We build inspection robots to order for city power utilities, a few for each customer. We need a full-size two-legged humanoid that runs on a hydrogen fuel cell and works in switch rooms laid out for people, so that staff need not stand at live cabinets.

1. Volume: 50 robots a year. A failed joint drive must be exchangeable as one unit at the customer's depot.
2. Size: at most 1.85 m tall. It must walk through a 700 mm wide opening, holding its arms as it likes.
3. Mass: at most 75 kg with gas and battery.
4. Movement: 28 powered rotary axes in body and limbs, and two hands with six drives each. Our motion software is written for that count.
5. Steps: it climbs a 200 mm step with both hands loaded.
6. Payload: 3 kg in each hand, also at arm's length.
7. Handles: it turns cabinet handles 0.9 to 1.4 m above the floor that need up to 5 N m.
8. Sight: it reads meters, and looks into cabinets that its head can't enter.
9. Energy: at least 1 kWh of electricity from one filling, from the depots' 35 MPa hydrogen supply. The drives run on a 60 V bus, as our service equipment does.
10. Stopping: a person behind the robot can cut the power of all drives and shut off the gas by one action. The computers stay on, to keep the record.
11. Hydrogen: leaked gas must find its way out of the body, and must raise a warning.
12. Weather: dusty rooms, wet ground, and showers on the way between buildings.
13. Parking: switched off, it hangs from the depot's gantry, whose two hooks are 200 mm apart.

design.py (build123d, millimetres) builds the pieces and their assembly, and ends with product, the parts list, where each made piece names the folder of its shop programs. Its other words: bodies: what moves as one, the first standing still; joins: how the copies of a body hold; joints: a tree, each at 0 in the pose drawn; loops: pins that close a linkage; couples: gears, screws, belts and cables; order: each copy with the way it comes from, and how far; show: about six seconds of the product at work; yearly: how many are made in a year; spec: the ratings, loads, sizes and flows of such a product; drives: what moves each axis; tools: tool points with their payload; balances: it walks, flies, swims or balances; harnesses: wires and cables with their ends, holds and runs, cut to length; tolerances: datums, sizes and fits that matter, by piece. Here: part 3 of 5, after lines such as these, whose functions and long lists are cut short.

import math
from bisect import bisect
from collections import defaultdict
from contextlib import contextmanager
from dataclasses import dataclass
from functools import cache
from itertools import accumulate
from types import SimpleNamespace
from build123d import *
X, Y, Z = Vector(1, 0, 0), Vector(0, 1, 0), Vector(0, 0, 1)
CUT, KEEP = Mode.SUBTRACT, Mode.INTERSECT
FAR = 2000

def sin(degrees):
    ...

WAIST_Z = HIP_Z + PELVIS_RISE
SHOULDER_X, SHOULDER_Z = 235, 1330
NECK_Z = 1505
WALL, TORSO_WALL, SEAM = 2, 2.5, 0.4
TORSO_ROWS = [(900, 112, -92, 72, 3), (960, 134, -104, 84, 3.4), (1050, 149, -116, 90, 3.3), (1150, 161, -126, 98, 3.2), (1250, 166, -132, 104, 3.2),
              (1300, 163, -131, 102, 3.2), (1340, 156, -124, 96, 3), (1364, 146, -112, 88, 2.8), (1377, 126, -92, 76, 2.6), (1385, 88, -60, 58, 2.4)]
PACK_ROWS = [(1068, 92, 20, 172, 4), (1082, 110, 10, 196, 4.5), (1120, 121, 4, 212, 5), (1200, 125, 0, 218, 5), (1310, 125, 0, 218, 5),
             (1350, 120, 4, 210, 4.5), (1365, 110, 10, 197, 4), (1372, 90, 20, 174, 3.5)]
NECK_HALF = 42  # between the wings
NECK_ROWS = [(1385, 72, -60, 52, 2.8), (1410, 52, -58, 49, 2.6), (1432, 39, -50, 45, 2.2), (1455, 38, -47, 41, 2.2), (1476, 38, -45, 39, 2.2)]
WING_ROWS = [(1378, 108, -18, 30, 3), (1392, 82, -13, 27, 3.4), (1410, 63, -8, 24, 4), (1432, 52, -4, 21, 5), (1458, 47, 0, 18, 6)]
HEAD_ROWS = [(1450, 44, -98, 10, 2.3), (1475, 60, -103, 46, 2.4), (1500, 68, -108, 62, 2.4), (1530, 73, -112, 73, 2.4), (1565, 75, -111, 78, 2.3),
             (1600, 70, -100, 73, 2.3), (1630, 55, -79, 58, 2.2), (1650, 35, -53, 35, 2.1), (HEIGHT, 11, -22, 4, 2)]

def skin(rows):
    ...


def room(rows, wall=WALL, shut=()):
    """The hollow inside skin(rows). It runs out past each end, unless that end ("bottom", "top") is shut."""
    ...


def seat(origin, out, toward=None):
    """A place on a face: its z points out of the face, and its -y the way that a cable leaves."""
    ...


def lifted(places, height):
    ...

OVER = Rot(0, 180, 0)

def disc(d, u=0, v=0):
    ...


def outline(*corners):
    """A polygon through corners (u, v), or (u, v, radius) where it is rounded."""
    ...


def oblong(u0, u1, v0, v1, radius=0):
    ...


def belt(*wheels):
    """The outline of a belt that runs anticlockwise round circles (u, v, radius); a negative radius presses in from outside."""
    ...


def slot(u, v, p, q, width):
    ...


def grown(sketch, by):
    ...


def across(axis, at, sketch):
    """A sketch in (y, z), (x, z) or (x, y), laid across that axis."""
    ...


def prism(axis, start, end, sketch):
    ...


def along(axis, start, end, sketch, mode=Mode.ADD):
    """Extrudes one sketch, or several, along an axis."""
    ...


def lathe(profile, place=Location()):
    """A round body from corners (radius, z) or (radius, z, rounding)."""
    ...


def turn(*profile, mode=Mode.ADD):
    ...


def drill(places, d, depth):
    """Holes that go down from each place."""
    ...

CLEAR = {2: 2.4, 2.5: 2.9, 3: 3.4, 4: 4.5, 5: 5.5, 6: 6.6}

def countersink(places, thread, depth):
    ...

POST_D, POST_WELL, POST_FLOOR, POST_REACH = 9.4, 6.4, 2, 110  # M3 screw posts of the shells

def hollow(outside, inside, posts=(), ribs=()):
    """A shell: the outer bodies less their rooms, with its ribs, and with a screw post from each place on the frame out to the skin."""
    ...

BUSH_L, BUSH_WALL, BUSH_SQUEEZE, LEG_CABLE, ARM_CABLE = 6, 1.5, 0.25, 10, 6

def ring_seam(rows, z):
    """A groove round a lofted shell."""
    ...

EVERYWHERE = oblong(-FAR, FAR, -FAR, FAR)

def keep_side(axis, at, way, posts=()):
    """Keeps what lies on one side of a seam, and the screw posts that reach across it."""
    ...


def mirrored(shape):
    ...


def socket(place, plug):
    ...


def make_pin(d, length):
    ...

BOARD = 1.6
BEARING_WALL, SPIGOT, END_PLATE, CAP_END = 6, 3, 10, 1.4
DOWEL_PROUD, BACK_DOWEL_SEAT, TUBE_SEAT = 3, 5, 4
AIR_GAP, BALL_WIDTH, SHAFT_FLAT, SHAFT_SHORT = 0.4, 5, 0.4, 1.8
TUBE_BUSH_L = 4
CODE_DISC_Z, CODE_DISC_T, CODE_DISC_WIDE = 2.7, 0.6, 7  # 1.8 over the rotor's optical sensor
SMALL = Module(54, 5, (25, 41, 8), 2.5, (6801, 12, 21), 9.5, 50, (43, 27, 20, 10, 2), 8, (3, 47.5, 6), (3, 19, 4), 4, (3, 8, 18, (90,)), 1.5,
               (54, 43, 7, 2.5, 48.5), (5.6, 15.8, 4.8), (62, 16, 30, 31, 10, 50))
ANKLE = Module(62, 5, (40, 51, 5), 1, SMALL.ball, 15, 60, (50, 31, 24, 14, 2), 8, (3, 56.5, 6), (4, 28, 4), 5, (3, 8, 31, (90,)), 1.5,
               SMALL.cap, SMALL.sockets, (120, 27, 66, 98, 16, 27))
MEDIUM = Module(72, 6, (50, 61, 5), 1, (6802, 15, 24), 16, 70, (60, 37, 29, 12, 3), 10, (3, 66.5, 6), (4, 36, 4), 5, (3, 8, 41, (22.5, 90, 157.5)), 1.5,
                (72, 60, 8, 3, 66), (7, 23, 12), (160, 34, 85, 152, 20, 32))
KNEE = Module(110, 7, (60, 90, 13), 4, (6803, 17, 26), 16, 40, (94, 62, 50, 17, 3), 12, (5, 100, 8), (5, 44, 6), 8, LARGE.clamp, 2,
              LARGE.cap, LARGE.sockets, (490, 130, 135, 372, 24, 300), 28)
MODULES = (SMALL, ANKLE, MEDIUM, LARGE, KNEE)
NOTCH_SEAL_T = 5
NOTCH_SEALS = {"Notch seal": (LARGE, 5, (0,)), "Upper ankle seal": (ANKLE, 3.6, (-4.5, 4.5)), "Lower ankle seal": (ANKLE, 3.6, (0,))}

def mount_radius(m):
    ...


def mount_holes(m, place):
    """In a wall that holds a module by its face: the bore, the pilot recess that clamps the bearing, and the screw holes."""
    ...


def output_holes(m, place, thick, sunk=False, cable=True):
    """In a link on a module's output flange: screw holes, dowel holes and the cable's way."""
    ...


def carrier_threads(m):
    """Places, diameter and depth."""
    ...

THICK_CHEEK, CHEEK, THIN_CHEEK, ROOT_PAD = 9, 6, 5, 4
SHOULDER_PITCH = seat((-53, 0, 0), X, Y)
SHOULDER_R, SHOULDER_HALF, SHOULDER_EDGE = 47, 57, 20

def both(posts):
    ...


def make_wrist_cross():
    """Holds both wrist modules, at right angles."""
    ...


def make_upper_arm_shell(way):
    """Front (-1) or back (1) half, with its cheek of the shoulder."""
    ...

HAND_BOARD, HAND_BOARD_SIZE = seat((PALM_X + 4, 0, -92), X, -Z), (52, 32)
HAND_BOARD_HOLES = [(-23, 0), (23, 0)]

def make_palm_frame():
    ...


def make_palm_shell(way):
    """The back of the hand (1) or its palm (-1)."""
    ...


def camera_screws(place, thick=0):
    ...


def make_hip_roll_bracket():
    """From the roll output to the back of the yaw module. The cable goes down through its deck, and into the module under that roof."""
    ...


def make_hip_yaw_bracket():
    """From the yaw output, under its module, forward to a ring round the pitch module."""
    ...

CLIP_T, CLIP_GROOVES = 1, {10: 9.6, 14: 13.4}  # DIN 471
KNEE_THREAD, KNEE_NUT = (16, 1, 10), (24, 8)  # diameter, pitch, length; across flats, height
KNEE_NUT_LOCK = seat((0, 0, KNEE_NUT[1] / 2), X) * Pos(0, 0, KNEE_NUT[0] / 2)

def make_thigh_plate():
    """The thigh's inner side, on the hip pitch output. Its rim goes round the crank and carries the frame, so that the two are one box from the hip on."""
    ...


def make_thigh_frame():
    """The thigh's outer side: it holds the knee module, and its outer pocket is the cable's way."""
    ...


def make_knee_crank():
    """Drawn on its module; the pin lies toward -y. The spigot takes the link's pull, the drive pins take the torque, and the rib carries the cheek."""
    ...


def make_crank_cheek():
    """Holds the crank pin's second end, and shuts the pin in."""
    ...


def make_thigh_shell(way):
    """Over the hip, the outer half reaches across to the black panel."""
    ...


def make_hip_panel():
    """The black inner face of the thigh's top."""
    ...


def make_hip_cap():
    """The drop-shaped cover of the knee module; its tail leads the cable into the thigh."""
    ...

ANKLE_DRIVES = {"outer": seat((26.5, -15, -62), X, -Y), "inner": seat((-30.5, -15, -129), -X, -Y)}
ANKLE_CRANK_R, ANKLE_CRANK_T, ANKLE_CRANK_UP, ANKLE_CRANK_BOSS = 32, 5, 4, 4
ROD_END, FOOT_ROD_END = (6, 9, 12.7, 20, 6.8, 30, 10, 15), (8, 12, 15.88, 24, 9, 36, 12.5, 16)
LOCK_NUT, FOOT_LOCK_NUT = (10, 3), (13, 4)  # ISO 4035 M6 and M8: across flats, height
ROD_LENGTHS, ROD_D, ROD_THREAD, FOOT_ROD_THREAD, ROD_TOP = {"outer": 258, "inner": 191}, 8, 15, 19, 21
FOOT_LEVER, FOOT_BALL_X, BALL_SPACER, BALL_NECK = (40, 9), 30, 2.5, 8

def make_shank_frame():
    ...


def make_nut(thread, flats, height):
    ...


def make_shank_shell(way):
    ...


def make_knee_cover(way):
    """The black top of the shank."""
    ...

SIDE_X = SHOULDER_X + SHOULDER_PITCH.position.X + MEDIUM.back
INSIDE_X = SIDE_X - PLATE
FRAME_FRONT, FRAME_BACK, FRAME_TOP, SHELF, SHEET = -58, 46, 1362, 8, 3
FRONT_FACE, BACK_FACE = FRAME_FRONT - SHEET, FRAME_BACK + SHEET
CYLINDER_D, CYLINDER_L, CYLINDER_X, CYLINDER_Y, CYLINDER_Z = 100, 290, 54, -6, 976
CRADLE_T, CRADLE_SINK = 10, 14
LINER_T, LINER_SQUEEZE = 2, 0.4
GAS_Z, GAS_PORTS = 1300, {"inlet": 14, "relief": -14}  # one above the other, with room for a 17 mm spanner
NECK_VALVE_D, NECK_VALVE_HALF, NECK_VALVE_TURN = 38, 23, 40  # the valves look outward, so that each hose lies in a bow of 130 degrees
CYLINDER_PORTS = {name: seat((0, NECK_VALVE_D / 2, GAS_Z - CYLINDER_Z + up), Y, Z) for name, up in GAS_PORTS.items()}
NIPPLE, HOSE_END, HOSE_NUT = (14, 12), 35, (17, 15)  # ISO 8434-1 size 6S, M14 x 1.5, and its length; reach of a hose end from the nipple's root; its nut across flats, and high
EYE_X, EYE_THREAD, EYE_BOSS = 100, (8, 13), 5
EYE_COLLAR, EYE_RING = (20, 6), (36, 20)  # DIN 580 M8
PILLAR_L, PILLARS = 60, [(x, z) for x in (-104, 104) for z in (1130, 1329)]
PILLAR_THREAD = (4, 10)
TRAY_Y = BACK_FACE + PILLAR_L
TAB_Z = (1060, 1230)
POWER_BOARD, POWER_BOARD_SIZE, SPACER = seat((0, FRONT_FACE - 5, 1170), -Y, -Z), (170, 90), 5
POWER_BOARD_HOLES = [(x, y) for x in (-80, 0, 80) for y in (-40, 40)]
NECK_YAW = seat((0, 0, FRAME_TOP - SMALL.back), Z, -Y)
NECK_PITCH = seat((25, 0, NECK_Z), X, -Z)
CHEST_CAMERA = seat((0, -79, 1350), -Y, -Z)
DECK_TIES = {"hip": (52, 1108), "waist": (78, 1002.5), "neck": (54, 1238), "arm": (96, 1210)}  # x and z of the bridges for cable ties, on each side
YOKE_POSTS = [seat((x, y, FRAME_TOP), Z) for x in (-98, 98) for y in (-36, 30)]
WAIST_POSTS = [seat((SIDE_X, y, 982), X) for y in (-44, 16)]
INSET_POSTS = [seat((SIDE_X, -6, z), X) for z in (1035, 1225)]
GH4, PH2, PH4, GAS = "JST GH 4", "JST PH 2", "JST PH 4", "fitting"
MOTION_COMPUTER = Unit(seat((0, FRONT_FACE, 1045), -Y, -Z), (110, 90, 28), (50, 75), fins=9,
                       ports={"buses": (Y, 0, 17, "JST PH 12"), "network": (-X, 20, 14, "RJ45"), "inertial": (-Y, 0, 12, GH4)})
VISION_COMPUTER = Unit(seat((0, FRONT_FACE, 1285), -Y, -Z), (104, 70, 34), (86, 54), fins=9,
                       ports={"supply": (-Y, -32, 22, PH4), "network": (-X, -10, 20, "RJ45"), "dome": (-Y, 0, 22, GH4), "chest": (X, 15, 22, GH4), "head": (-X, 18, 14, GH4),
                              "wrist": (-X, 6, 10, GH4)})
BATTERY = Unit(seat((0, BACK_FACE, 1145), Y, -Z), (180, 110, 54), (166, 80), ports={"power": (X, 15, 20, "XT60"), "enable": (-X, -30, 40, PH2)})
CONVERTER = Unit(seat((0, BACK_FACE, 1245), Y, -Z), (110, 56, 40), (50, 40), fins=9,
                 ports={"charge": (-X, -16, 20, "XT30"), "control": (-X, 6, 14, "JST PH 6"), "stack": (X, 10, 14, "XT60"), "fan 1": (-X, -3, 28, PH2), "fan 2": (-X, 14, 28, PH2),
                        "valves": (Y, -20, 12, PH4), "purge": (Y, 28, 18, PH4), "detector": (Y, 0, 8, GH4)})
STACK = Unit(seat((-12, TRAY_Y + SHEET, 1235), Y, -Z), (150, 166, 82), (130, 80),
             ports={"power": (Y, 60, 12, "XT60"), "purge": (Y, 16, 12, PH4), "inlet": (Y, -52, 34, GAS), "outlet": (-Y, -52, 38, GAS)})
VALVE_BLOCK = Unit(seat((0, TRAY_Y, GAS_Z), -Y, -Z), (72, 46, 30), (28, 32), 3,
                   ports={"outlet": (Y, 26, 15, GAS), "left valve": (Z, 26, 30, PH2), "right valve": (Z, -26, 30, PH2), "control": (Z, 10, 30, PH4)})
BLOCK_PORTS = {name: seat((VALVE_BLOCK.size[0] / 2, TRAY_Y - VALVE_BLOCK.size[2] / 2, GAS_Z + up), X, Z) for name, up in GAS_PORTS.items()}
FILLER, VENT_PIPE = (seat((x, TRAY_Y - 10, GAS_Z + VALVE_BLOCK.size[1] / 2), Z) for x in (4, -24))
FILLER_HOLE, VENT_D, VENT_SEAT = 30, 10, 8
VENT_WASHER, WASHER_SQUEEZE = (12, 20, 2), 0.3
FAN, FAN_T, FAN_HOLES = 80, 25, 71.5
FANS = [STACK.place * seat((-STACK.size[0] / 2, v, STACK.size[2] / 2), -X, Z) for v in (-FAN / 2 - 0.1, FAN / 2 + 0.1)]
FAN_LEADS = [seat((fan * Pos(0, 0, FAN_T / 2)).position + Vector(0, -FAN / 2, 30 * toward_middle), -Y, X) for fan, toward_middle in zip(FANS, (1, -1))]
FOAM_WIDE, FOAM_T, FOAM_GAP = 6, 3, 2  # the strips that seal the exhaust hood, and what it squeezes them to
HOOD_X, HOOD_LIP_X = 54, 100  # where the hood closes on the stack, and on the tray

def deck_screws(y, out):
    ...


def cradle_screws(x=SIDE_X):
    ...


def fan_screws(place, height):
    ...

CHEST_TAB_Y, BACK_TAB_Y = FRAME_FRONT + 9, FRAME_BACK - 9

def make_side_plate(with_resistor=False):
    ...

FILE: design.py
def make_front_deck():
    with BuildPart() as deck:
        along(Y, FRONT_FACE, FRAME_FRONT, oblong(-SIDE_X - 2, SIDE_X + 2, 995, FRAME_TOP - 2, 20))
        along(Y, FRONT_FACE, FRAME_FRONT, [oblong(way * 85 - 19, way * 85 + 19, low, high, 10) for way in (1, -1) for low, high in ((1010, 1115), (1230, 1345))], CUT)
        along(Y, FRONT_FACE, FRAME_FRONT, [disc(4.5, way * x + step, z) for x, z in DECK_TIES.values() for way in (1, -1) for step in (-5, 5)], CUT)
        drill(deck_screws(FRONT_FACE, -Y), CLEAR[3], SHEET)
        drill(MOTION_COMPUTER.screws(under=SHEET) + VISION_COMPUTER.screws(under=SHEET), CLEAR[4], SHEET)
        drill([POWER_BOARD * Pos(*at, -SPACER) for at in POWER_BOARD_HOLES], 3, SHEET)
        drill(camera_screws(CHEST_CAMERA, FRAME_FRONT - CHEST_CAMERA.position.Y), CLEAR[3], SHEET)
    return deck.part


def make_rear_deck():
    with BuildPart() as deck:
        along(Y, FRAME_BACK, BACK_FACE, oblong(-SIDE_X - 2, SIDE_X + 2, 1067, FRAME_TOP - 6, 6))
        along(Y, FRAME_BACK, BACK_FACE, [oblong(way * 65 - 41, way * 65 + 41, 1277, 1322, 8) for way in (1, -1)], CUT)
        along(Y, FRAME_BACK, BACK_FACE, [oblong(way * 86 - 18, way * 86 + 18, 1205, 1268, 10) for way in (1, -1)], CUT)
        drill(deck_screws(BACK_FACE, Y), CLEAR[3], SHEET)
        drill(BATTERY.screws(under=SHEET) + CONVERTER.screws(under=SHEET) + [seat((x, BACK_FACE, z), Y) for x, z in PILLARS], CLEAR[4], SHEET)
    return deck.part


def make_stack_tray():
    with BuildPart() as tray:
        along(Y, TRAY_Y, TRAY_Y + SHEET, oblong(-112, 112, 1122, 1336, 8))
        along(Y, TRAY_Y, TRAY_Y + SHEET, [oblong(-60, 40, 1205, 1265, 10), oblong(-85, 40, 1136, 1180, 10), *(disc(8, lead.position.X, lead.position.Z) for lead in FAN_LEADS)], CUT)
        drill(STACK.screws(under=SHEET) + [seat((x, TRAY_Y, z), -Y) for x, z in PILLARS], CLEAR[4], SHEET)
        countersink(VALVE_BLOCK.screws(under=SHEET), 3, SHEET)
    return tray.part

def make_pillar():
    with BuildPart() as pillar:
        add(make_pin(10, PILLAR_L))
        drill([OVER, Pos(0, 0, PILLAR_L)], *PILLAR_THREAD)
    return pillar.part


def cylinder_body(grow=0):
    return lathe([(0, -grow), (CYLINDER_D / 2 + grow, -grow, 40 + grow), (CYLINDER_D / 2 + grow, CYLINDER_L + grow, 40 + grow), (0, CYLINDER_L + grow)])


def make_cylinder_cradle():
    """One takes the cylinders' lower domes, the other their upper ones."""
    with BuildPart() as cradle:
        along(Z, 0, CRADLE_T, [oblong(-INSIDE_X, INSIDE_X, -32, 32), slot(-CYLINDER_X, 0, CYLINDER_X, 0, CYLINDER_D + 3)])
        add([Pos(way * CYLINDER_X, 0, -CRADLE_SINK) * cylinder_body(LINER_T - LINER_SQUEEZE) for way in (1, -1)], mode=CUT)
        along(Z, 0, CRADLE_T, [oblong(way * INSIDE_X - 9, way * INSIDE_X + 9, -17, 17, 3) for way in (1, -1)], CUT)
        drill(cradle_screws(INSIDE_X), 2.3, 9)
    return cradle.part


def make_cradle_liner():
    """Rubber between cradle and dome: it takes up the cylinder's tolerance, and its swelling when it is filled."""
    with BuildPart() as liner:
        add(Pos(0, 0, -CRADLE_SINK) * cylinder_body(LINER_T - LINER_SQUEEZE))
        add(Pos(0, 0, -CRADLE_SINK) * cylinder_body(-LINER_SQUEEZE), mode=CUT)
        along(Z, 0, CRADLE_T, EVERYWHERE, KEEP)
    return liner.part


def make_gas_cylinder():
    """With its neck valve, which is shut without current and lets gas in when it is filled."""
    outlet = GAS_Z - CYLINDER_Z
    with BuildPart() as cylinder:
        add(cylinder_body())
        along(Z, CYLINDER_L - 1, outlet, disc(18))
        along(Z, outlet - NECK_VALVE_HALF, outlet + NECK_VALVE_HALF, disc(NECK_VALVE_D))
        nipples(CYLINDER_PORTS.values())
    return cylinder.part


def nipples(places):
    r, length = NIPPLE[0] / 2, NIPPLE[1]
    add([lathe([(0, -2), (r, -2), (r, length - 1), (r - 1, length), (1, length), (1, 0), (0, 0)], place) for place in places])


def make_hose_end():
    """From its nipple's root: the swivel nut, and the ferrule that is crimped on the hose."""
    nut, ferrule = 1 + HOSE_NUT[1], 4 + HOSE_NUT[1]
    with BuildPart() as end:
        add(Pos(0, 0, 1) * make_nut(NIPPLE[0], *HOSE_NUT))
        turn((1, NIPPLE[1]), (NIPPLE[0] / 2, NIPPLE[1]), (NIPPLE[0] / 2, nut), (3.5, nut), (3.5, ferrule), (4.5, ferrule), (4.5, HOSE_END), (1, HOSE_END))
    return end.part


def block_nipples():
    return [on_valve_block(place) for place in mirrored_posts(list(BLOCK_PORTS.values()))]


def on_valve_block(place):
    return VALVE_BLOCK.place.inverse() * place


def make_valve_block():
    """Both cylinders are filled through its nipple, and all three relief devices blow off through its vent port."""
    with BuildPart() as block:
        add(make_unit(VALVE_BLOCK))
        add(lathe([(0, 0), (8, 0), (8, 16), (5, 16), (5, 27), (4, 28), (4, 31), (5, 32), (5, 38), (4, 40), (0, 40)], on_valve_block(FILLER)))
        nipples(block_nipples())
        drill([on_valve_block(VENT_PIPE)], VENT_D, VENT_SEAT + 2)
    return block.part


def make_vent_pipe():
    collar, (bore, outside, _) = PACK_ROWS[-1][0] + VENT_WASHER[2] - WASHER_SQUEEZE - VENT_PIPE.position.Z, VENT_WASHER
    with BuildPart() as pipe:
        turn((3.5, -VENT_SEAT), (VENT_D / 2, -VENT_SEAT), (VENT_D / 2, 0), (bore / 2, 0), (bore / 2, collar), (outside / 2, collar), (outside / 2, collar + 3.5), (3.5, collar + 3.5))
    return pipe.part


def make_filler_plug():
    """Its bead snaps in under the pack's roof."""
    r, under = FILLER_HOLE / 2, -TORSO_WALL - 0.1
    with BuildPart() as plug:
        turn((0, 2), (0, 0), (r - 2, 0), (r - 2, -5), (r - 0.5, -5), (r + 0.7, under), (r, under), (r, 0), (r + 1.5, 0), (r + 1.5, 2, 1))
    return plug.part


def make_purge_union():
    """From the inner face of the pack's floor; its nut is outside."""
    r = PURGE_THREAD / 2
    with BuildPart() as union:
        turn((2, -PURGE_BOSS - 6), (r, -PURGE_BOSS - 6), (r, 0), (8, 0), (8, 4), (6, 4), (6, PURGE_UNION_L), (2, PURGE_UNION_L))
        socket(Pos(0, 0, PURGE_UNION_L), GAS)
    return union.part


def make_unit(unit):
    width, height, depth = unit.size
    with BuildPart() as box:
        along(Z, 0, depth, oblong(-width / 2, width / 2, -height / 2, height / 2, 3))
        if unit.fins:
            along(Z, depth - 6, depth, [oblong(x - 3, x + 3, -height, height) for x in range(5 - 5 * unit.fins, 5 * unit.fins, 10)], CUT)
        drill(unit.screws(Location()), unit.thread, 8.5)
        for name in unit.ports:
            socket(*unit.port(name))
    return box.part


def stack_fan_screws():
    return [STACK.place.inverse() * screw for fan in FANS for screw in fan_screws(fan, 0)]


def make_stack():
    """Open cathode: the air passes through it from side to side."""
    with BuildPart() as stack:
        add(make_unit(STACK))
        along(X, -FAR, FAR, [oblong(v - 2, v + 2, 14, 68) for v in range(-70, 71, 10)], CUT)
        drill(stack_fan_screws(), 4, 8)
    return stack.part


def make_fan():
    with BuildPart() as fan:
        along(Z, 0, FAN_T, oblong(-FAN / 2, FAN / 2, -FAN / 2, FAN / 2, 4))
        along(Z, 0, FAN_T, disc(FAN - 4), CUT)
        along(Z, 3, FAN_T, disc(32))
        along(Z, FAN_T - 3, FAN_T, [Rot(0, 0, a) * oblong(-FAN / 2 + 1, FAN / 2 - 1, -2, 2) for a in (0, 60, 120)])
        drill(fan_screws(Location(), FAN_T), CLEAR[4], FAN_T)
    return fan.part


def make_tray_seal():
    """Round the fans, on the tray."""
    (_, y, z), half, x, lip = STACK.place.position, STACK.size[1] / 2, HOOD_X - FOAM_WIDE / 2, HOOD_LIP_X - FOAM_WIDE / 2
    with BuildPart() as seal:
        along(Y, y, y + FOAM_T, oblong(x, lip + FOAM_WIDE, z - half - FOAM_WIDE, z + half + FOAM_WIDE))
        along(Y, y, y + FOAM_T, oblong(x, lip, z - half, z + half), CUT)
    return seal.part


def make_stack_seal():
    """Over the top, the back and the underside of the stack."""
    (_, y, z), half, back = STACK.place.position, STACK.size[1] / 2, STACK.place.position.Y + STACK.size[2]
    with BuildPart() as seal:
        along(X, HOOD_X - FOAM_WIDE / 2, HOOD_X + FOAM_WIDE / 2, oblong(y + FOAM_T, back + FOAM_T, z - half - FOAM_T, z + half + FOAM_T))
        along(X, 0, FAR, oblong(y, back, z - half, z + half), CUT)
    return seal.part


def make_plain_board(size, holes, d):
    with BuildPart() as board:
        along(Z, 0, BOARD, oblong(-size[0] / 2, size[0] / 2, -size[1] / 2, size[1] / 2))
        along(Z, 0, BOARD, [disc(d, *at) for at in holes], CUT)
    return board.part


def make_power_board():
    return make_plain_board(POWER_BOARD_SIZE, POWER_BOARD_HOLES, 3.2)


def make_hand_board():
    return make_plain_board(HAND_BOARD_SIZE, HAND_BOARD_HOLES, 2.2)


# ================================================================ torso shells
CHEST_SEAM, BACK_SEAM, WAIST_SEAM, SHOULDER_SEAM, BIB_Z = -64, 60, 1010, 1322, 909
TAB_GAP, TAB_T, TAB_HALF, DRAFT = 3, 2, 10, 0.55
# Seen from the side: the strip between chest and back that waist, inset and top cover fill
FLANK = outline((CHEST_SEAM, 0), (BACK_SEAM, 0), (BACK_SEAM, 1262, 30), (26, 1288), (26, SHOULDER_SEAM), (BACK_SEAM, SHOULDER_SEAM), (BACK_SEAM, FAR),
                (CHEST_SEAM, FAR), (CHEST_SEAM, SHOULDER_SEAM), (-26, SHOULDER_SEAM), (-26, 1288), (CHEST_SEAM, 1266, 20))
LIGHT_GUIDE = outline((-6, 1085, 5), (6, 1085, 5), (19, 1150, 200), (22, 1235, 10), (-22, 1235, 10), (-19, 1150, 200))
PORT, PORT_D, PORT_BORE = seat((0, -116, 1035), -Y, -Z), 62, 44
STOP_BUTTON, MAIN_SWITCH, CHARGING_SOCKET = (seat((x, 207, 1118), Y, -Z) for x in (0, 52, -52))
PANEL_HOLE = 22.3  # IEC 60947-5-1
PURGE_THREAD, PURGE_BOSS, PURGE_UNION_L, PURGE_NUT = 10, 4, 12, (16, 5)
PURGE_OUTLET = seat((24, 140, PACK_ROWS[0][0] + PURGE_BOSS), Z)
VENT_Y, VENT_Z = 168, (1290, 1238, 1186)
LOUVRE_HALF, LOUVRE_Y, LOUVRE_Z, LOUVRE_OPEN = 32, 202, (1330, 1339, 1348), 5.6  # the hydrogen vent's inner mouths


def collar_body(grow=0, past=0):
    """The cone round the shoulder pitch module."""
    ends = ((SIDE_X + 4 - past, 59, SHOULDER_Z - 9), (SHOULDER_X - SHOULDER_R - 1 + past, 45, SHOULDER_Z))
    return Solid.make_loft([across(X, x, disc(2 * (r + grow), 0, z)).outer_wire() for x, r, z in ends])


def shoulder_openings():
    add([collar_body(SEAM, SEAM), collar_body(SEAM, SEAM).mirror(Plane.YZ)], mode=CUT)


@cache
def torso_bodies():
    return skin(TORSO_ROWS), room(TORSO_ROWS, TORSO_WALL, ["top"])


def tab_blades(y, length):
    """The four tabs that hold the chest or the back to the side plates, from their screws at y toward the shell."""
    way, x = math.copysign(1, y), SIDE_X + TAB_GAP + TAB_T / 2
    at_screws = [oblong(side * x - TAB_T / 2, side * x + TAB_T / 2, z - TAB_HALF, z + TAB_HALF) for side in (1, -1) for z in TAB_Z]
    return [Solid.make_loft([across(Y, y + way * off, grown(blade, off * sin(DRAFT))).outer_wire() for off in (-5, length)], ruled=True) for blade in at_screws]


def tab_forks(y):
    add(tab_blades(y, 28))
    along(X, -FAR, FAR, [slot(y, z, 0, z, CLEAR[3]) for z in TAB_Z], CUT)


def make_chest():
    outside, inside = torso_bodies()
    rim, w = PORT_D / 2 + TORSO_WALL, TORSO_WALL
    with BuildPart() as chest:
        hollow([outside], [inside], ribs=tab_blades(CHEST_TAB_Y, 80))
        keep_side(Y, 0, -1)
        along(X, -FAR, FAR, FLANK, CUT)
        shoulder_openings()
        bib = [across(Y, y, belt((0, BIB_Z + 175, 175 + grow), (200 + grow, FAR, 0), (-200 - grow, FAR, 0))).outer_wire() for y, grow in ((0, -2), (-186, 2))]
        add(Solid.make_loft(bib, ruled=True), mode=KEEP)
        tab_forks(CHEST_TAB_Y)
        along(Y, -FAR, 0, [LIGHT_GUIDE, disc(PORT_D + w, 0, PORT.position.Z), slot(-35, CHEST_CAMERA.position.Z + 1, 35, CHEST_CAMERA.position.Z + 1, 15), slot(-38, 961, 38, 961, 7)], CUT)
        add(lathe([(PORT_BORE / 2, 0), (PORT_BORE / 2, -w), (rim - w, -w), (rim - w + 0.2, -8.5), (rim, -8.5), (rim + 0.2, -3), (rim, w), (rim - w + 0.3, w), (rim - w + 0.2, 0)], PORT))
    return chest.part


def make_light_guide():
    with BuildPart() as guide:
        hollow(*([body] for body in torso_bodies()))
        along(Y, -FAR, 0, LIGHT_GUIDE, KEEP)
    return guide.part


def make_port_bezel():
    with BuildPart() as bezel:
        turn((PORT_D / 2, 0), (PORT_D / 2 - 1, 5, 2), (20, 9), (17.1, 9), (17.1, -6), (PORT_BORE / 2 - 0.1, -6), (PORT_BORE / 2 - 0.1, 0))
    return bezel.part


def make_port_camera():
    with BuildPart() as camera:
        turn((0, -12), (17, -12), (17, 22, 15), (0, 22))
    return camera.part


def exhaust_hood():
    """A box round the fans that opens only to the left vents. It closes on foam strips on the stack and the tray"""
    (_, y, z), half, w = STACK.place.position, STACK.size[1] / 2 + FOAM_GAP, TORSO_WALL
    x, front = HOOD_X - w / 2, y + FOAM_GAP
    inside = outline((0, y), (HOOD_LIP_X - FOAM_WIDE, y), (HOOD_LIP_X - FOAM_WIDE, front + w), (FAR, front + w), (FAR, FAR), (x + w, FAR), (x + w, front + STACK.size[2]), (0, front + STACK.size[2]))
    return prism(X, x, FAR, oblong(front, FAR, z - half - w, z + half + w)) - prism(Z, z - half, z + half, inside)


def louvre(low, high):
    """Seen from the side: it falls outward at 45 degrees, so that rain runs back out."""
    return outline((LOUVRE_Y, low), (LOUVRE_Y + 30, low - 30), (LOUVRE_Y + 30, high - 30), (LOUVRE_Y, high))


def make_back_shell():
    """With the pack over the fuel cell, which breathes in on the right and out on the left. Its roof is shut; leaked hydrogen leaves by louvres behind the stack."""
    outside, inside = torso_bodies()
    webs = [prism(X, side * (SIDE_X + TAB_GAP - 1), side * FAR, oblong(BACK_SEAM + 2, BACK_SEAM + 6, z - TAB_HALF - 1, z + TAB_HALF + 1)) for side in (1, -1) for z in TAB_Z]
    blades = prism(X, -LOUVRE_HALF - TORSO_WALL, LOUVRE_HALF + TORSO_WALL, louvre(LOUVRE_Z[0] - 6, LOUVRE_Z[-1] + 6))
    with BuildPart() as back:
        hollow([outside, skin(PACK_ROWS)], [inside, room(PACK_ROWS, TORSO_WALL, ["bottom", "top"])], ribs=[*webs, exhaust_hood(), blades])
        keep_side(Y, 0, 1)
        along(X, -FAR, FAR, FLANK, CUT)
        shoulder_openings()
        keep_side(Z, WAIST_SEAM, 1)
        tab_forks(BACK_TAB_Y)
        vents = [Pos(VENT_Y, height) * Rot(0, 0, -50) * slot(-reach, step, reach, step, 4.5) for height in VENT_Z for step, reach in ((-9, 13), (0, 22), (9, 13))]
        for side in (1, -1):  # 900 W at 30 K take 25 l/s: 5 m/s through each side's vents and rear grille
            along(X, side * 90, side * FAR, vents, CUT)
            along(Y, 196, FAR, [Pos(0, STACK.place.position.Z) * slot(side * 72, step, side * 103, step, 6) for step in range(-72, 73, 9)], CUT)
        along(X, -LOUVRE_HALF, LOUVRE_HALF, [louvre(z - LOUVRE_OPEN / 2, z + LOUVRE_OPEN / 2) for z in LOUVRE_Z], CUT)
        along(Z, 1340, FAR, [disc(d, place.position.X, place.position.Y) for d, place in ((FILLER_HOLE, FILLER), (VENT_D + 3, VENT_PIPE))], CUT)
        add(lathe([(0, 0), (0, -3), (10, -3), (10, 0)], PURGE_OUTLET))
        drill([PURGE_OUTLET], PURGE_THREAD + 0.4, 10)
        for button in (STOP_BUTTON, MAIN_SWITCH, CHARGING_SOCKET):
            add(lathe([(0, 0), (0, -3), (23, -3), (23, 6), (21, 6), (21, 0)], button))
            drill(lifted([button], 20), 42, 20)
            drill([button], PANEL_HOLE, 10)
            drill(lifted([button], -3), 34, 6)
    return back.part


def make_main_switch():
    with BuildPart() as switch:
        turn((0, -32), (10, -32), (10, -12), (11, -12), (11, 0), (12.5, 0), (11.5, 2), (0, 2))
    return switch.part


def make_charging_socket():
    """With its cap on."""
    with BuildPart() as inlet:
        turn((0, -32), (10, -32), (10, -12), (11, -12), (11, 0), (14, 0), (14, 2), (12, 2), (12, 11, 2), (0, 11))
    return inlet.part


def make_stop_button():
    with BuildPart() as button:
        turn((0, -32), (10, -32), (10, -12), (11, -12), (11, 0), (14, 0), (14, 5), (8, 5), (8, 11), (16, 11), (16, 21, 6), (0, 21))
    return button.part


def mirrored_posts(posts):
    return [*posts, *(seat((-post.position.X, post.position.Y, post.position.Z), -X) for post in posts)]


def make_waist_shell():
    with BuildPart() as waist:
        hollow(*([body] for body in torso_bodies()), mirrored_posts(WAIST_POSTS))
        along(X, -FAR, FAR, oblong(CHEST_SEAM + SEAM / 2, FAR, WAIST_Z + 2, WAIST_SEAM - SEAM / 2), KEEP)
    return waist.part


def make_side_inset():
    with BuildPart() as inset:
        hollow(*([body] for body in torso_bodies()), INSET_POSTS)
        along(X, 0, FAR, grown(FLANK, -SEAM), KEEP)
        along(Z, WAIST_SEAM + SEAM / 2, SHOULDER_SEAM - 20, EVERYWHERE, KEEP)
        shoulder_openings()
    return inset.part


def make_shoulder_collar():
    rim = SHOULDER_X - SHOULDER_R - 1
    with BuildPart() as collar:
        hollow([collar_body()], [collar_body(-WALL, 0.2)], ribs=[prism(X, rim - 12, FAR, EVERYWHERE)])
        along(X, 0, FAR, disc(MEDIUM.d + 0.2, 0, SHOULDER_Z), CUT)
        along(X, SHOULDER_X + SHOULDER_PITCH.position.X - SEAM, FAR, disc(2 * mount_radius(MEDIUM) + 1, 0, SHOULDER_Z), CUT)
    return collar.part


def make_top_cover():
    """Over the shoulders, with the two white wings that rise beside the neck, and a bowl for each lifting eye."""
    eyes = [Pos(way * EYE_X, 0, FRAME_TOP + EYE_BOSS) for way in (1, -1)]
    r, rim = EYE_COLLAR[0] / 2 + 0.5, EYE_RING[0] / 2 + 0.6
    with BuildPart() as wings:
        add(skin(WING_ROWS))
        along(X, -NECK_HALF - SEAM, NECK_HALF + SEAM, EVERYWHERE, CUT)
    with BuildPart() as cover:
        hollow(*([body] for body in torso_bodies()), YOKE_POSTS, [lathe([(0, 0.5), (r + 2, 0.5), (rim + WALL, 10), (rim + WALL, 30), (0, 30)], eye) for eye in eyes])
        along(X, -FAR, FAR, oblong(CHEST_SEAM + SEAM / 2, BACK_SEAM - SEAM / 2, SHOULDER_SEAM + SEAM, FAR), KEEP)
        shoulder_openings()
        along(Z, 0, FAR, disc(76), CUT)
        add(wings.part)
        add([lathe([(0, 0), (r, 0), (r, 2), (rim, 10.5), (rim, 60), (0, 60)], eye) for eye in eyes], mode=CUT)
    return cover.part


def make_neck_sleeve():
    """It flares onto the shoulders before the wings. A floor round the yaw module keeps leaked hydrogen from the head, and slots behind let it out."""
    floor = NECK_YAW.position.Z + 1
    wings = [oblong(way * NECK_HALF, way * 200, WING_ROWS[0][2] + 2, 200) for way in (1, -1)]
    walls = [prism(Z, 0, FAR, oblong(way * (NECK_HALF - WALL), way * 200, WING_ROWS[0][2] + 2 - WALL, 200)) for way in (1, -1)]
    with BuildPart() as sleeve:
        hollow([skin(NECK_ROWS)], [room(NECK_ROWS)], ribs=[*walls, prism(Z, floor, floor + WALL, disc(200)) - prism(Z, 0, FAR, disc(2 * mount_radius(SMALL) - 0.6))])
        ring_seam(NECK_ROWS, NECK_ROWS[1][0])
        along(Z, 0, FAR, wings, CUT)
        along(Y, 30, FAR, [slot(way * 4, z, way * 24, z, 3.5) for way in (1, -1) for z in (floor - 2.5, floor - 15, floor - 22)], CUT)
    return sleeve.part


# ================================================================ neck and head
VISOR = outline((-150, 1462), (-58, 1486, 6), (-50, 1499, 6), (-13, 1513, 8), (-13, 1600, 14), (-52, 1642, 20), (-150, 1642))
JAW_LINE = outline((-150, 1440), (100, 1440), (100, 1503), (-25, 1475, 80), (-100, 1453), (-150, 1453))
HEAD_PLATE_Y, HEAD_PLATE_Z, HEAD_HALF = -52, 1560, 35
HEAD_CAMERA = seat((0, HEAD_PLATE_Y - CHEEK, HEAD_PLATE_Z), -Y, -Z)
HEAD_POSTS = {1: [seat((HEAD_HALF, 8, z), X) for z in (1545, 1575)], -1: [seat((HEAD_HALF - THIN_CHEEK, y, 1560), -X) for y in (0, 20)]}


def make_neck_bracket():
    foot, wall, half = NECK_YAW.position.Z + SMALL.nose, NECK_PITCH.position.X, 13
    outer = wall + SMALL.nose - 1
    with BuildPart() as bracket:
        along(X, wall, outer, belt((0, NECK_Z, mount_radius(SMALL)), (-half - 12, NECK_Z - 36, -12), (-half, foot + THIN_CHEEK, 0), (half, foot + THIN_CHEEK, 0), (half + 12, NECK_Z - 36, -12)))
        along(Z, foot, foot + THIN_CHEEK, belt((0, 0, 16.5), (outer, -half, 0), (outer, half, 0)))
        mount_holes(SMALL, NECK_PITCH)
        output_holes(SMALL, NECK_YAW, THIN_CHEEK)
    return bracket.part


def make_head_bracket():
    """From the pitch output to the camera and the shells."""
    front, low, high = HEAD_PLATE_Y - CHEEK, HEAD_PLATE_Z - 10, HEAD_PLATE_Z + 10
    with BuildPart() as bracket:
        along(X, HEAD_HALF - THIN_CHEEK, HEAD_HALF, belt((0, NECK_Z, 16.5), (12, 1568, 16), (HEAD_PLATE_Y, high + 9, -9), (front, high, 0), (front, low, 0), (HEAD_PLATE_Y, low - 9, -9)))
        along(Y, front, HEAD_PLATE_Y, oblong(-28, HEAD_HALF, low, high))
        output_holes(SMALL, NECK_PITCH, THIN_CHEEK, sunk=True, cable=False)
        drill(camera_screws(HEAD_CAMERA, CHEEK), CLEAR[3], CHEEK)
        drill(both(HEAD_POSTS), 3, THIN_CHEEK)
    return bracket.part


def make_head_shell(way):
    with BuildPart() as shell:
        hollow([skin(HEAD_ROWS)], [room(HEAD_ROWS, shut=["top"])], HEAD_POSTS[way])
        along(X, -FAR, FAR, [VISOR, JAW_LINE], CUT)
        keep_side(X, 0, way, HEAD_POSTS[way])
    return shell.part


def make_visor():
    with BuildPart() as visor:
        hollow([skin(HEAD_ROWS)], [room(HEAD_ROWS, shut=["top"])])
        along(X, -FAR, FAR, VISOR, KEEP)
    return visor.part


# ================================================================ mirrored pieces of the right side
def make_right_hip_roll_bracket():
    return mirrored(make_hip_roll_bracket())


def make_right_hip_yaw_bracket():
    return mirrored(make_hip_yaw_bracket())


def make_right_thigh_plate():
    return mirrored(make_thigh_plate())


def make_right_hip_panel():
    return mirrored(make_hip_panel())


def make_right_thigh_frame():
    return mirrored(make_thigh_frame())


def make_right_knee_crank():
    return mirrored(make_knee_crank())


def make_right_crank_cheek():
    return mirrored(make_crank_cheek())


def make_right_shank_frame():
    return mirrored(make_shank_frame())


def make_right_outer_thigh_shell():
    return mirrored(make_thigh_shell(1))


def make_right_inner_thigh_shell():
    return mirrored(make_thigh_shell(-1))


def make_right_hip_cap():
    return mirrored(make_hip_cap())


def make_right_outer_shank_shell():
    return mirrored(make_shank_shell(1))


def make_right_outer_knee_cover():
    return mirrored(make_knee_cover(1))


def make_right_inner_shank_shell():
    return mirrored(make_shank_shell(-1))


def make_right_inner_knee_cover():
    return mirrored(make_knee_cover(-1))


def make_right_side_plate():
    return mirrored(make_side_plate(with_resistor=True))


def make_right_side_inset():
    return mirrored(make_side_inset())


def make_right_wrist_cross():
    return mirrored(make_wrist_cross())


def make_right_palm_frame():
    return mirrored(make_palm_frame())


def make_right_palm_shell():
    return mirrored(make_palm_shell(-1))


def make_right_hand_back_shell():
    return mirrored(make_palm_shell(1))


def make_right_front_upper_arm_shell():
    return mirrored(make_upper_arm_shell(-1))


def make_right_back_upper_arm_shell():
    return mirrored(make_upper_arm_shell(1))


# ================================================================ putting it together
PLACES, BODIES, PIECES = defaultdict(list), defaultdict(list, torso=[]), {}
JOINS, JOINTS, LOOPS, COUPLES, DRIVES, TOOLS, HARNESSES, ORDER = [], [], [], [], [], [], [], [[]]
WHITE, BLACK, ANODISED, DARK = "#d9dadb paint", "#17181b paint", "aluminium", "#202126 paint"
STRONG, LIGHT = "aluminium 7075-T6", "aluminium 6061-T6"
TOUGH = "alloy steel 42CrMo4"  # bought quenched and tempered: it yields at 750 MPa


def numbers(vector):
    return [round(c, 11) + 0 for c in Vector(vector)]


@dataclass
class Frame:
    """Axes fixed to one body. They are worked out for the left side; on the right, all that they hold is mirrored."""
    body: str
    place: Location
    right: bool = False

    def at(self, place, body=None):
        return Frame(body or self.body, self.place * place, self.right)

    def named(self, name):
        return ("right " if self.right else "left ") + name

    def handed(self, name):
        return self.named(name).capitalize()

    def way(self, *direction):
        return numbers((Vector(self.point(*direction)) - Vector(self.point(0, 0, 0))).normalized())

    def point(self, *at):
        x, y, z = (self.place * Pos(Vector(*at))).position
        return numbers((-x if self.right else x, y, z))

    def axis(self, direction):
        return self.way(-direction if self.right else direction)

    def locate(self, place, symmetric=X):
        """Where a copy goes. A piece that serves both sides is its own mirror image across the axis named."""
        if not self.right:
            return self.place * place
        here = self.at(place)
        return Location(Plane(here.point(0, 0, 0), here.way(-X), here.way(Z))) * Rot(0, 180 * symmetric.Z, 180 * symmetric.Y)


def made(name, material, finish, **more):
    PIECES[name] = {"folder": name.lower().replace(" ", "_"), "material": material, "finish": finish, **more}


def made_pair(name, material, finish):
    for hand in ("Left ", "Right "):
        made(hand + name, material, finish)


def bought(name, sold_as, grams=None, finish="steel", material="steel", **more):
    PIECES[name] = {"bought": sold_as, **({"grams": grams, "finish": finish, "material": material} if grams else {}), **more}


def tapped(places, d, depth, male=False):
    pitch = {2: 0.4, 3: 0.5, 4: 0.7, 6: 1, 8: 1.25, 10: 1, 14: 1.5, 16: 1}[d]
    return [{"male": male, "d": d, "pitch": pitch, "from": numbers(place.position), "to": numbers((place * Pos(0, 0, -depth)).position)} for place in places]


def copy(frame, name, place=Location(), symmetric=X):
    PLACES[name].append(frame.locate(place, symmetric))
    BODIES[frame.body].append(label := f"{name}-{len(PLACES[name])}")
    return label


def step(labels, frame=None, way=None, travel=120):
    ORDER[-1].append({"put": labels, **({} if way is None else {"from": frame.way(way), "travel": travel})})


def fit(frame, name, way=None, place=Location(), symmetric=X, travel=120, **joined):
    """Adds a copy that comes from that way, and its joins, as press=other copy."""
    step([label := copy(frame, name, place, symmetric)], frame, way, travel)
    JOINS.extend([label, other, kind] for kind, others in joined.items() for other in ([others] if isinstance(others, str) else others))
    return label


@contextmanager
def group(name, frame, way, travel=150):
    """What is fitted inside is built aside, and then put in as one."""
    ORDER.append([])
    yield
    steps = ORDER.pop()
    ORDER[-1].append({"group": name, "steps": steps})
    step(["@" + name], frame, way, travel)


# Machine screws are of class 10.9, and go in with medium threadlocker.
CAP, SUNK, BUTTON, TAPPING = ("Cap screw", "ISO4762"), ("Countersunk screw", "ISO10642"), ("Button screw", "ISO7380"), ("Tapping screw", "TAPPING")
SET = ("Set screw", "ISO4026")


def screws(frame, kind, d, length, places, travel=None):
    size = f"{'' if kind == TAPPING else 'M'}{d:g}x{length:g}"
    PIECES[f"{kind[0]} {size}"] = {"bought": f"{kind[1]} {size}"}
    by_way = defaultdict(list)
    for place in places:
        by_way[tuple(numbers(place.z_axis.direction))].append(label := copy(frame, f"{kind[0]} {size}", place))
    for way, labels in by_way.items():
        step(labels, frame, way, travel or length + 12)
    return label


def shell_on(frame, name, way, posts, travel=85, lean=Location()):
    label = fit(frame, name, way, lean.inverse(), travel=travel)
    screws(frame, BUTTON, 3, 6, lifted(posts, POST_FLOOR), travel)
    return label


def cable_bush(frame, place, bore, wall):
    """Gives the hold that it is for a harness."""
    bought(name := f"Cable bush {bore}", f"split rubber strain relief bush for a {bore + 2 * BUSH_WALL:g} mm hole, bore {bore}", bore / 20, "black rubber", "rubber EPDM")
    here = frame.at(place)
    return {"by": fit(here, name, Z, travel=12, press=wall), "at": here.point(0, 0, (BUSH_WALL - BUSH_L) / 2), "along": here.way(Z)}


def hinge(name, frame, body, at, axis, limits=None, angle=0, kind="hinge"):
    """Adds a joint that stands at that angle between its limits, and gives the frame that it moves."""
    JOINTS.append({"name": name, "type": kind, "on": frame.body, "moves": body, "at": frame.point(at), "axis": frame.way(axis) if kind == "slide" else frame.axis(axis),
                   **({"range": [limit - angle for limit in limits]} if limits else {})})
    return frame.at(Pos(at) * Location((0, 0, 0), tuple(axis), angle) * Pos(at).inverse(), body)


def bearing(name, outer_frame, inner_frame, place, way, seat_in=None):
    rings = [copy(outer_frame, name + " outer ring", place), copy(inner_frame, name + " inner ring", place)]
    step(rings, outer_frame, way)
    JOINS.append([rings[0], seat_in, "press"])
    return rings[1]


for m in MODULES:
    made(f"Housing {m.d}", STRONG, DARK)
    made(f"Output flange {m.d}", STRONG, DARK)
    made(f"End plate {m.d}", LIGHT, DARK)
    made(f"Rotor shaft {m.d}", TOUGH, "steel")
    made(f"Cable tube {m.d}", "stainless steel 304", "stainless steel")
    made(f"Driver cap {m.cap[0]}", LIGHT, DARK)
    made(f"Driver board {m.cap[0]}", "FR4", "green plastic")
    if m is not KNEE:
        made(f"Bearing ring {m.d}", LIGHT, DARK)
    motor = f"frameless brushless motor {m.motor[0]} x {m.motor[3]}, 60 V, potted, with pin terminals"
    reducer = f"hollow cycloidal reducer set {m.ring_d} mm, {m.ratio}:1, two discs of {m.ratio} lobes in {m.ratio + 1} pins"
    for name, sold_as, grams, finish in zip(("Stator", "Rotor", "Pin ring", "Cycloid carrier", "Eccentric"), (motor, motor, reducer, reducer, reducer), m.grams, ("copper", *["steel"] * 4)):
        bought(f"{name} {m.d}", sold_as, grams, finish)
    PIECES[f"Cycloid carrier {m.d}"]["threads"] = tapped(*carrier_threads(m))
    for ring, share in (("outer", 0.7), ("inner", 0.3)):
        bought(f"Output bearing {m.d} {ring} ring", "sealed crossed roller bearing {} x {} x {}".format(*m.roller), round(m.grams[5] * share, 1))
        bought(f"Bearing {m.ball[0]} {ring} ring", f"BEARING {m.ball[0]}")
    bought(f"Code disc {m.ball[1]}", f"reflective absolute encoder disc {m.ball[1] + 2 * CODE_DISC_WIDE} mm on a hub, bore {m.ball[1]}", 1.2, "chrome", "aluminium")
    bought(f"Output encoder ring {m.tube}", f"diametral NdFeB encoder ring magnet N42SH, bore {m.tube}", 1.4, "nickel", "NdFeB")
    bought(f"Tube bush {m.tube}", f"dry high-speed polymer plain bush {m.tube} x {m.tube + 2} x {TUBE_BUSH_L}", 0.2, "black plastic", "PPS-GF40")
    bought(f"Tube eyelet {m.tube}", f"nylon wire eyelet with a round lip, for a {m.tube - 1} mm bore", 0.2, "white plastic", "PA6")


def dowel_pins(frame, d, length, places, seated, holder):
    """Pressed so deep into the holder, at places on its face."""
    bought(name := f"Pin {d}x{length}", f"ISO2338 {d}x{length}")
    for place in places:
        fit(frame.at(place), name, Z, Pos(0, 0, -seated), travel=length + 5, press=holder)

class Drive:
    """One joint module: its housing on one body, its output on another."""

    def __init__(self, joint, m, case, out, peak, rpm, sense=1, crank=None):
        self.joint, self.m, self.case, self.out, self.peak, self.rpm, self.sense, self.turns = joint, m, case, out, peak, rpm, sense, crank or joint

    def build(self, way, capped=True, ringed=False, dowelled=False, eyelet=False):
        m, case, out, size = self.m, self.case, self.out, f" {self.m.d}"
        spin = hinge(self.joint + " rotor", case, self.joint + " rotor", (0, 0, 0), Z)
        with group(self.joint + " module", case, way):
            self.housing = housing = fit(case, "Housing" + size)
            front = bearing(f"Bearing {m.ball[0]}", case, spin, Pos(0, 0, m.wall_back), -Z, housing)
            stator = fit(case, "Stator" + size, -Z, glue=housing)
            with group(self.joint + " rotor", case, -Z):
                shaft = fit(spin, "Rotor shaft" + size, press=front)
                rotor = fit(spin, "Rotor" + size, -Z, Pos(0, 0, m.stack_back), glue=shaft)
                fit(spin, f"Tube bush {m.tube}", -Z, Pos(0, 0, m.plate_back + SHAFT_SHORT), press=shaft)
            with group(self.joint + " end plate", case, -Z):
                plate = fit(case, "End plate" + size)
                JOINS.append([bearing(f"Bearing {m.ball[0]}", case, spin, Pos(0, 0, m.plate_front - 5), Z, plate), shaft, "press"])
            if m.stepped:
                screws(case, CAP, m.cap[3], 12, m.plate_screws(m.plate_back + m.cap[3] + 0.2))
            gears = ring, carrier, eccentric = copy(case, "Pin ring" + size), copy(out, "Cycloid carrier" + size), copy(spin, "Eccentric" + size, Pos(0, 0, m.wall_front + 0.5))
            step(list(gears), case, Z)
            JOINS.extend([[ring, housing, "glue"], [eccentric, shaft, "glue"]])
            with group(self.joint + " output", case, Z):
                flange = fit(out, "Output flange" + size)
                JOINS.append([bearing("Output bearing" + size, case, out, Pos(0, 0, m.roller_back), -Z, housing), flange, "press"])
            screws(out, CAP, *m.clamp[:2], m.clamp_screws())
            tube = fit(out, "Cable tube" + size, -Z, glue=flange)
            fit(spin, f"Code disc {m.ball[1]}", -Z, Pos(0, 0, m.plate_back), glue=shaft)
            self.board = fit(case, f"Driver board {m.cap[0]}", -Z, Pos(0, 0, m.plate_back) * OVER, solder=stator)
            screws(case, CAP, 2, 6, [Pos(*at, m.plate_back - BOARD) * OVER for at in m.board_screws])
            fit(out, f"Output encoder ring {m.tube}", -Z, Pos(0, 0, m.plate_back - BOARD), glue=tube)
            if eyelet:
                fit(out, f"Tube eyelet {m.tube}", -Z, Pos(0, 0, m.tube_back) * OVER, glue=tube)
            self.cap = fit(case, f"Driver cap {m.cap[0]}", -Z, Pos(0, 0, m.plate_back))
            if dowelled:
                dowel_pins(case, *m.back_dowel, m.back_dowels(m.plate_front - SPIGOT), BACK_DOWEL_SEAT, housing)
            if capped:
                self.screw_back()
            if ringed:
                fit(case, "Bearing ring" + size, Z)
                self.screw_face()
        COUPLES.append({"follows": spin.body, "drive": self.turns, "ratio": -self.sense * m.ratio, "between": [eccentric, carrier], "unit": True})
        DRIVES.append({"joint": self.joint, "by": [stator, rotor], "rated": m.rated, "peak": self.peak, "speed": 6 * self.rpm, "brake": False})
        return self

    def shut(self, plate=None, thick=0, lid="Window lid", seal="Notch seal"):
        """Keeps the weather out. The lid goes on the cap, or on the plate that lies over it. The seal holds the cable of each plug."""
        m, places = self.m, NOTCH_SEALS[seal][2]
        fit(self.case, lid, -Z, Pos(0, 0, m.back - thick) * OVER, travel=15, glue=plate or self.cap)
        notch = self.case.at(seat((0, -m.cap[1] / 2, (m.plate_back + m.back + CAP_END) / 2), -Y, Z))
        label = fit(notch, seal, Z, travel=8, glue=self.cap)
        self.seal = {side: {"by": label, "at": notch.point(x, 0, NOTCH_SEAL_T / 2), "along": notch.way(Z)} for side, x in ((1, places[0]), (-1, places[-1]))}

    def screw_face(self):
        m = self.m
        screws(self.case, SUNK, m.mount[0], 10 if m.mount[0] == 3 else m.nose + 7, m.mount_screws())
        return self

    def screw_back(self, over=0):
        """The cap's screws, which also pass through what lies over it."""
        m = self.m
        through = (m.plate_back if m.stepped else m.plate_front - SPIGOT) - m.back + over
        screws(self.case, CAP, m.cap[3], max(16, 5 * math.ceil((through + 4.4) / 5)), m.cap_screws(over=over))
        return self

    def carry(self, frame, name, thick, kind, symmetric=X):
        """Puts a link on the output flange."""
        label = copy(frame, name, symmetric=symmetric)
        step([label], self.out, Z, 40)
        self.screw_output(thick, kind)
        return label

    def screw_output(self, thick, kind):
        d = self.m.output[0]
        screws(self.out, kind, d, min(n for n in (10, 12, 14, 16, 20, 25) if n >= thick + 1.6 * d), self.m.output_screws(over=thick))


def axis_module(name, m, frame, body, place, limits, peak, rpm, angle=0, out=None):
    """A joint that its module turns directly. Gives the drive, and the frame that it moves."""
    moved = hinge(name, frame, body, place.position, place.z_axis.direction, limits, angle)
    return Drive(name, m, frame.at(place), moved.at(place if out is None else out), peak, rpm), moved


# ---------------------------------------------------------------- legs
made("Pelvis frame", STRONG, DARK)
for name in ("hip roll bracket", "hip yaw bracket", "thigh plate", "thigh frame", "shank frame"):
    made_pair(name, STRONG, DARK)
for name in ("knee crank", "crank cheek"):
    made_pair(name, TOUGH, "blackened steel")
for name in ("outer thigh shell", "inner thigh shell", "hip cap", "outer shank shell", "inner shank shell"):
    made_pair(name, "PA12", WHITE)
for name in ("hip panel", "outer knee cover", "inner knee cover"):
    made_pair(name, "PA12", BLACK)
for name in ("Knee insert", "Knee pad", "Window lid", "Ankle lid"):
    made(name, "PA12", BLACK)
for name in ("Knee link", "Crank pin", "Shank pin", "Knee shaft", "Ankle cross", "Ankle pitch pin", "Ankle roll pin", "Foot shaft"):
    made(name, TOUGH, "blackened steel")
made("Knee lid", "PA12", WHITE)
for name in NOTCH_SEALS:
    made(name, "rubber EPDM", "black rubber")
for name in ("Outer ankle rod", "Inner ankle rod"):
    made(name, "stainless steel 304", "stainless steel")
made("Ankle crank", STRONG, ANODISED)
made("Ankle clevis", STRONG, DARK)
made("Foot plate", STRONG, "#2b2d3a paint")
made("Sole", "rubber NR", "#4a4a50 rubber")
for ring in ("outer", "inner"):
    bought(f"Knee bearing {ring} ring", "maintenance-free spherical plain bearing GE 17 C, 17 x 30 x 14, 56 kN static", 19)
for d in CLIP_GROOVES:
    bought(f"Circlip {d}", f"circlip DIN 471 {d} x 1", d / 25, "blackened steel", "spring steel", flexible=True)
bought("Knee nut", "hexagon bearing lock nut M16 x 1, 24 x 8, tapped for a set screw", 18,
       threads=tapped([Pos(0, 0, KNEE_NUT[1])], KNEE_THREAD[0], KNEE_NUT[1]) + tapped([KNEE_NUT_LOCK], 4, 4))
bought("Knee bush", "wrapped PTFE-lined plain bush 14 x 16 x 10, 140 MPa in motion", 3.5, "bronze", "bronze")
bought("Ankle bush", "wrapped plain bush 10 x 12 x 15", 4, "bronze", "bronze")
for name, sizes, grams in (("Rod end", ROD_END, (22, 5)), ("Foot rod end", FOOT_ROD_END, (36, 10))):
    bought(name, sold_as := f"rod end DIN ISO 12240-4 K, M{sizes[0]} female", grams[0], threads=tapped([Pos(0, 0, -sizes[5]) * OVER], sizes[0], sizes[7]))
    bought(name + " ball", sold_as, grams[1])
bought("Ball spacer", "stepped high-misalignment spacer for an 8 mm rod end, bore 6", 1.6)
bought("Lock nut", "ISO4035 M6")
bought("Foot lock nut", "ISO4035 M8")
for size in ("6x16", "8x16"):
    bought("Pin " + size, "ISO2338 " + size)


def clip_on(frame, pin):
    """The circlip of a headed pin that stands in this frame."""
    fit(frame, f"Circlip {pin[2]}", -Z, Pos(0, 0, -pin[3]), travel=20)


def build_ankle_rod(which, drive, foot):
    """From the crank to one end of the foot's shaft."""
    way, width = math.copysign(1, ANKLE_DRIVES[which].position.X), ROD_END[1]
    balls = [drive.out.at(Pos(0, -ANKLE_CRANK_R, ANKLE.nose + ANKLE_CRANK_T + ANKLE_CRANK_BOSS + width / 2)), foot.at(seat((way * FOOT_BALL_X, *FOOT_LEVER), X * way))]
    top, bottom = (ball.place.position for ball in balls)
    length, name = (top - bottom).length, foot.named(which + " ankle rod")
    rod = Frame(name, seat(top, top - bottom, X.cross(top - bottom)), foot.right)
    ends = ((rod, "Rod end", ROD_END, "Lock nut", LOCK_NUT), (rod.at(Pos(0, 0, -length) * OVER), "Foot rod end", FOOT_ROD_END, "Foot lock nut", FOOT_LOCK_NUT))
    with group(name, foot, X * way, 30):
        fit(rod, which.capitalize() + " ankle rod", place=Pos(0, 0, -ROD_TOP - ROD_LENGTHS[which]))
        for ball, (end, eye, sizes, nut, (_, height)) in zip(balls, ends):
            fit(end, nut, Z, Pos(0, 0, -sizes[5] - height), travel=30)
            step([copy(end, eye), copy(ball, eye + " ball")], end, Z, 30)
        fit(balls[1], "Ball spacer", -Z, OVER, travel=30)
    fit(balls[1], "Ball spacer", Z)
    screws(balls[0], BUTTON, ROD_END[0], 16, [Pos(0, 0, width / 2)])
    screws(balls[1], CAP, ROD_END[0], 25, [Pos(0, 0, FOOT_ROD_END[1] / 2 + BALL_SPACER)])
    JOINTS.append({"name": name, "type": "ball", "on": drive.out.body, "moves": name, "at": rod.point(0, 0, 0), "axis": rod.axis(X),
                   "range": {"tilt": [-13, 13], "lean": [-13, 13], "turn": [-70, 70]}})
    LOOPS.append({"type": "ball", "between": [name, foot.body], "at": balls[1].point(0, 0, 0), "axis": foot.axis(X)})
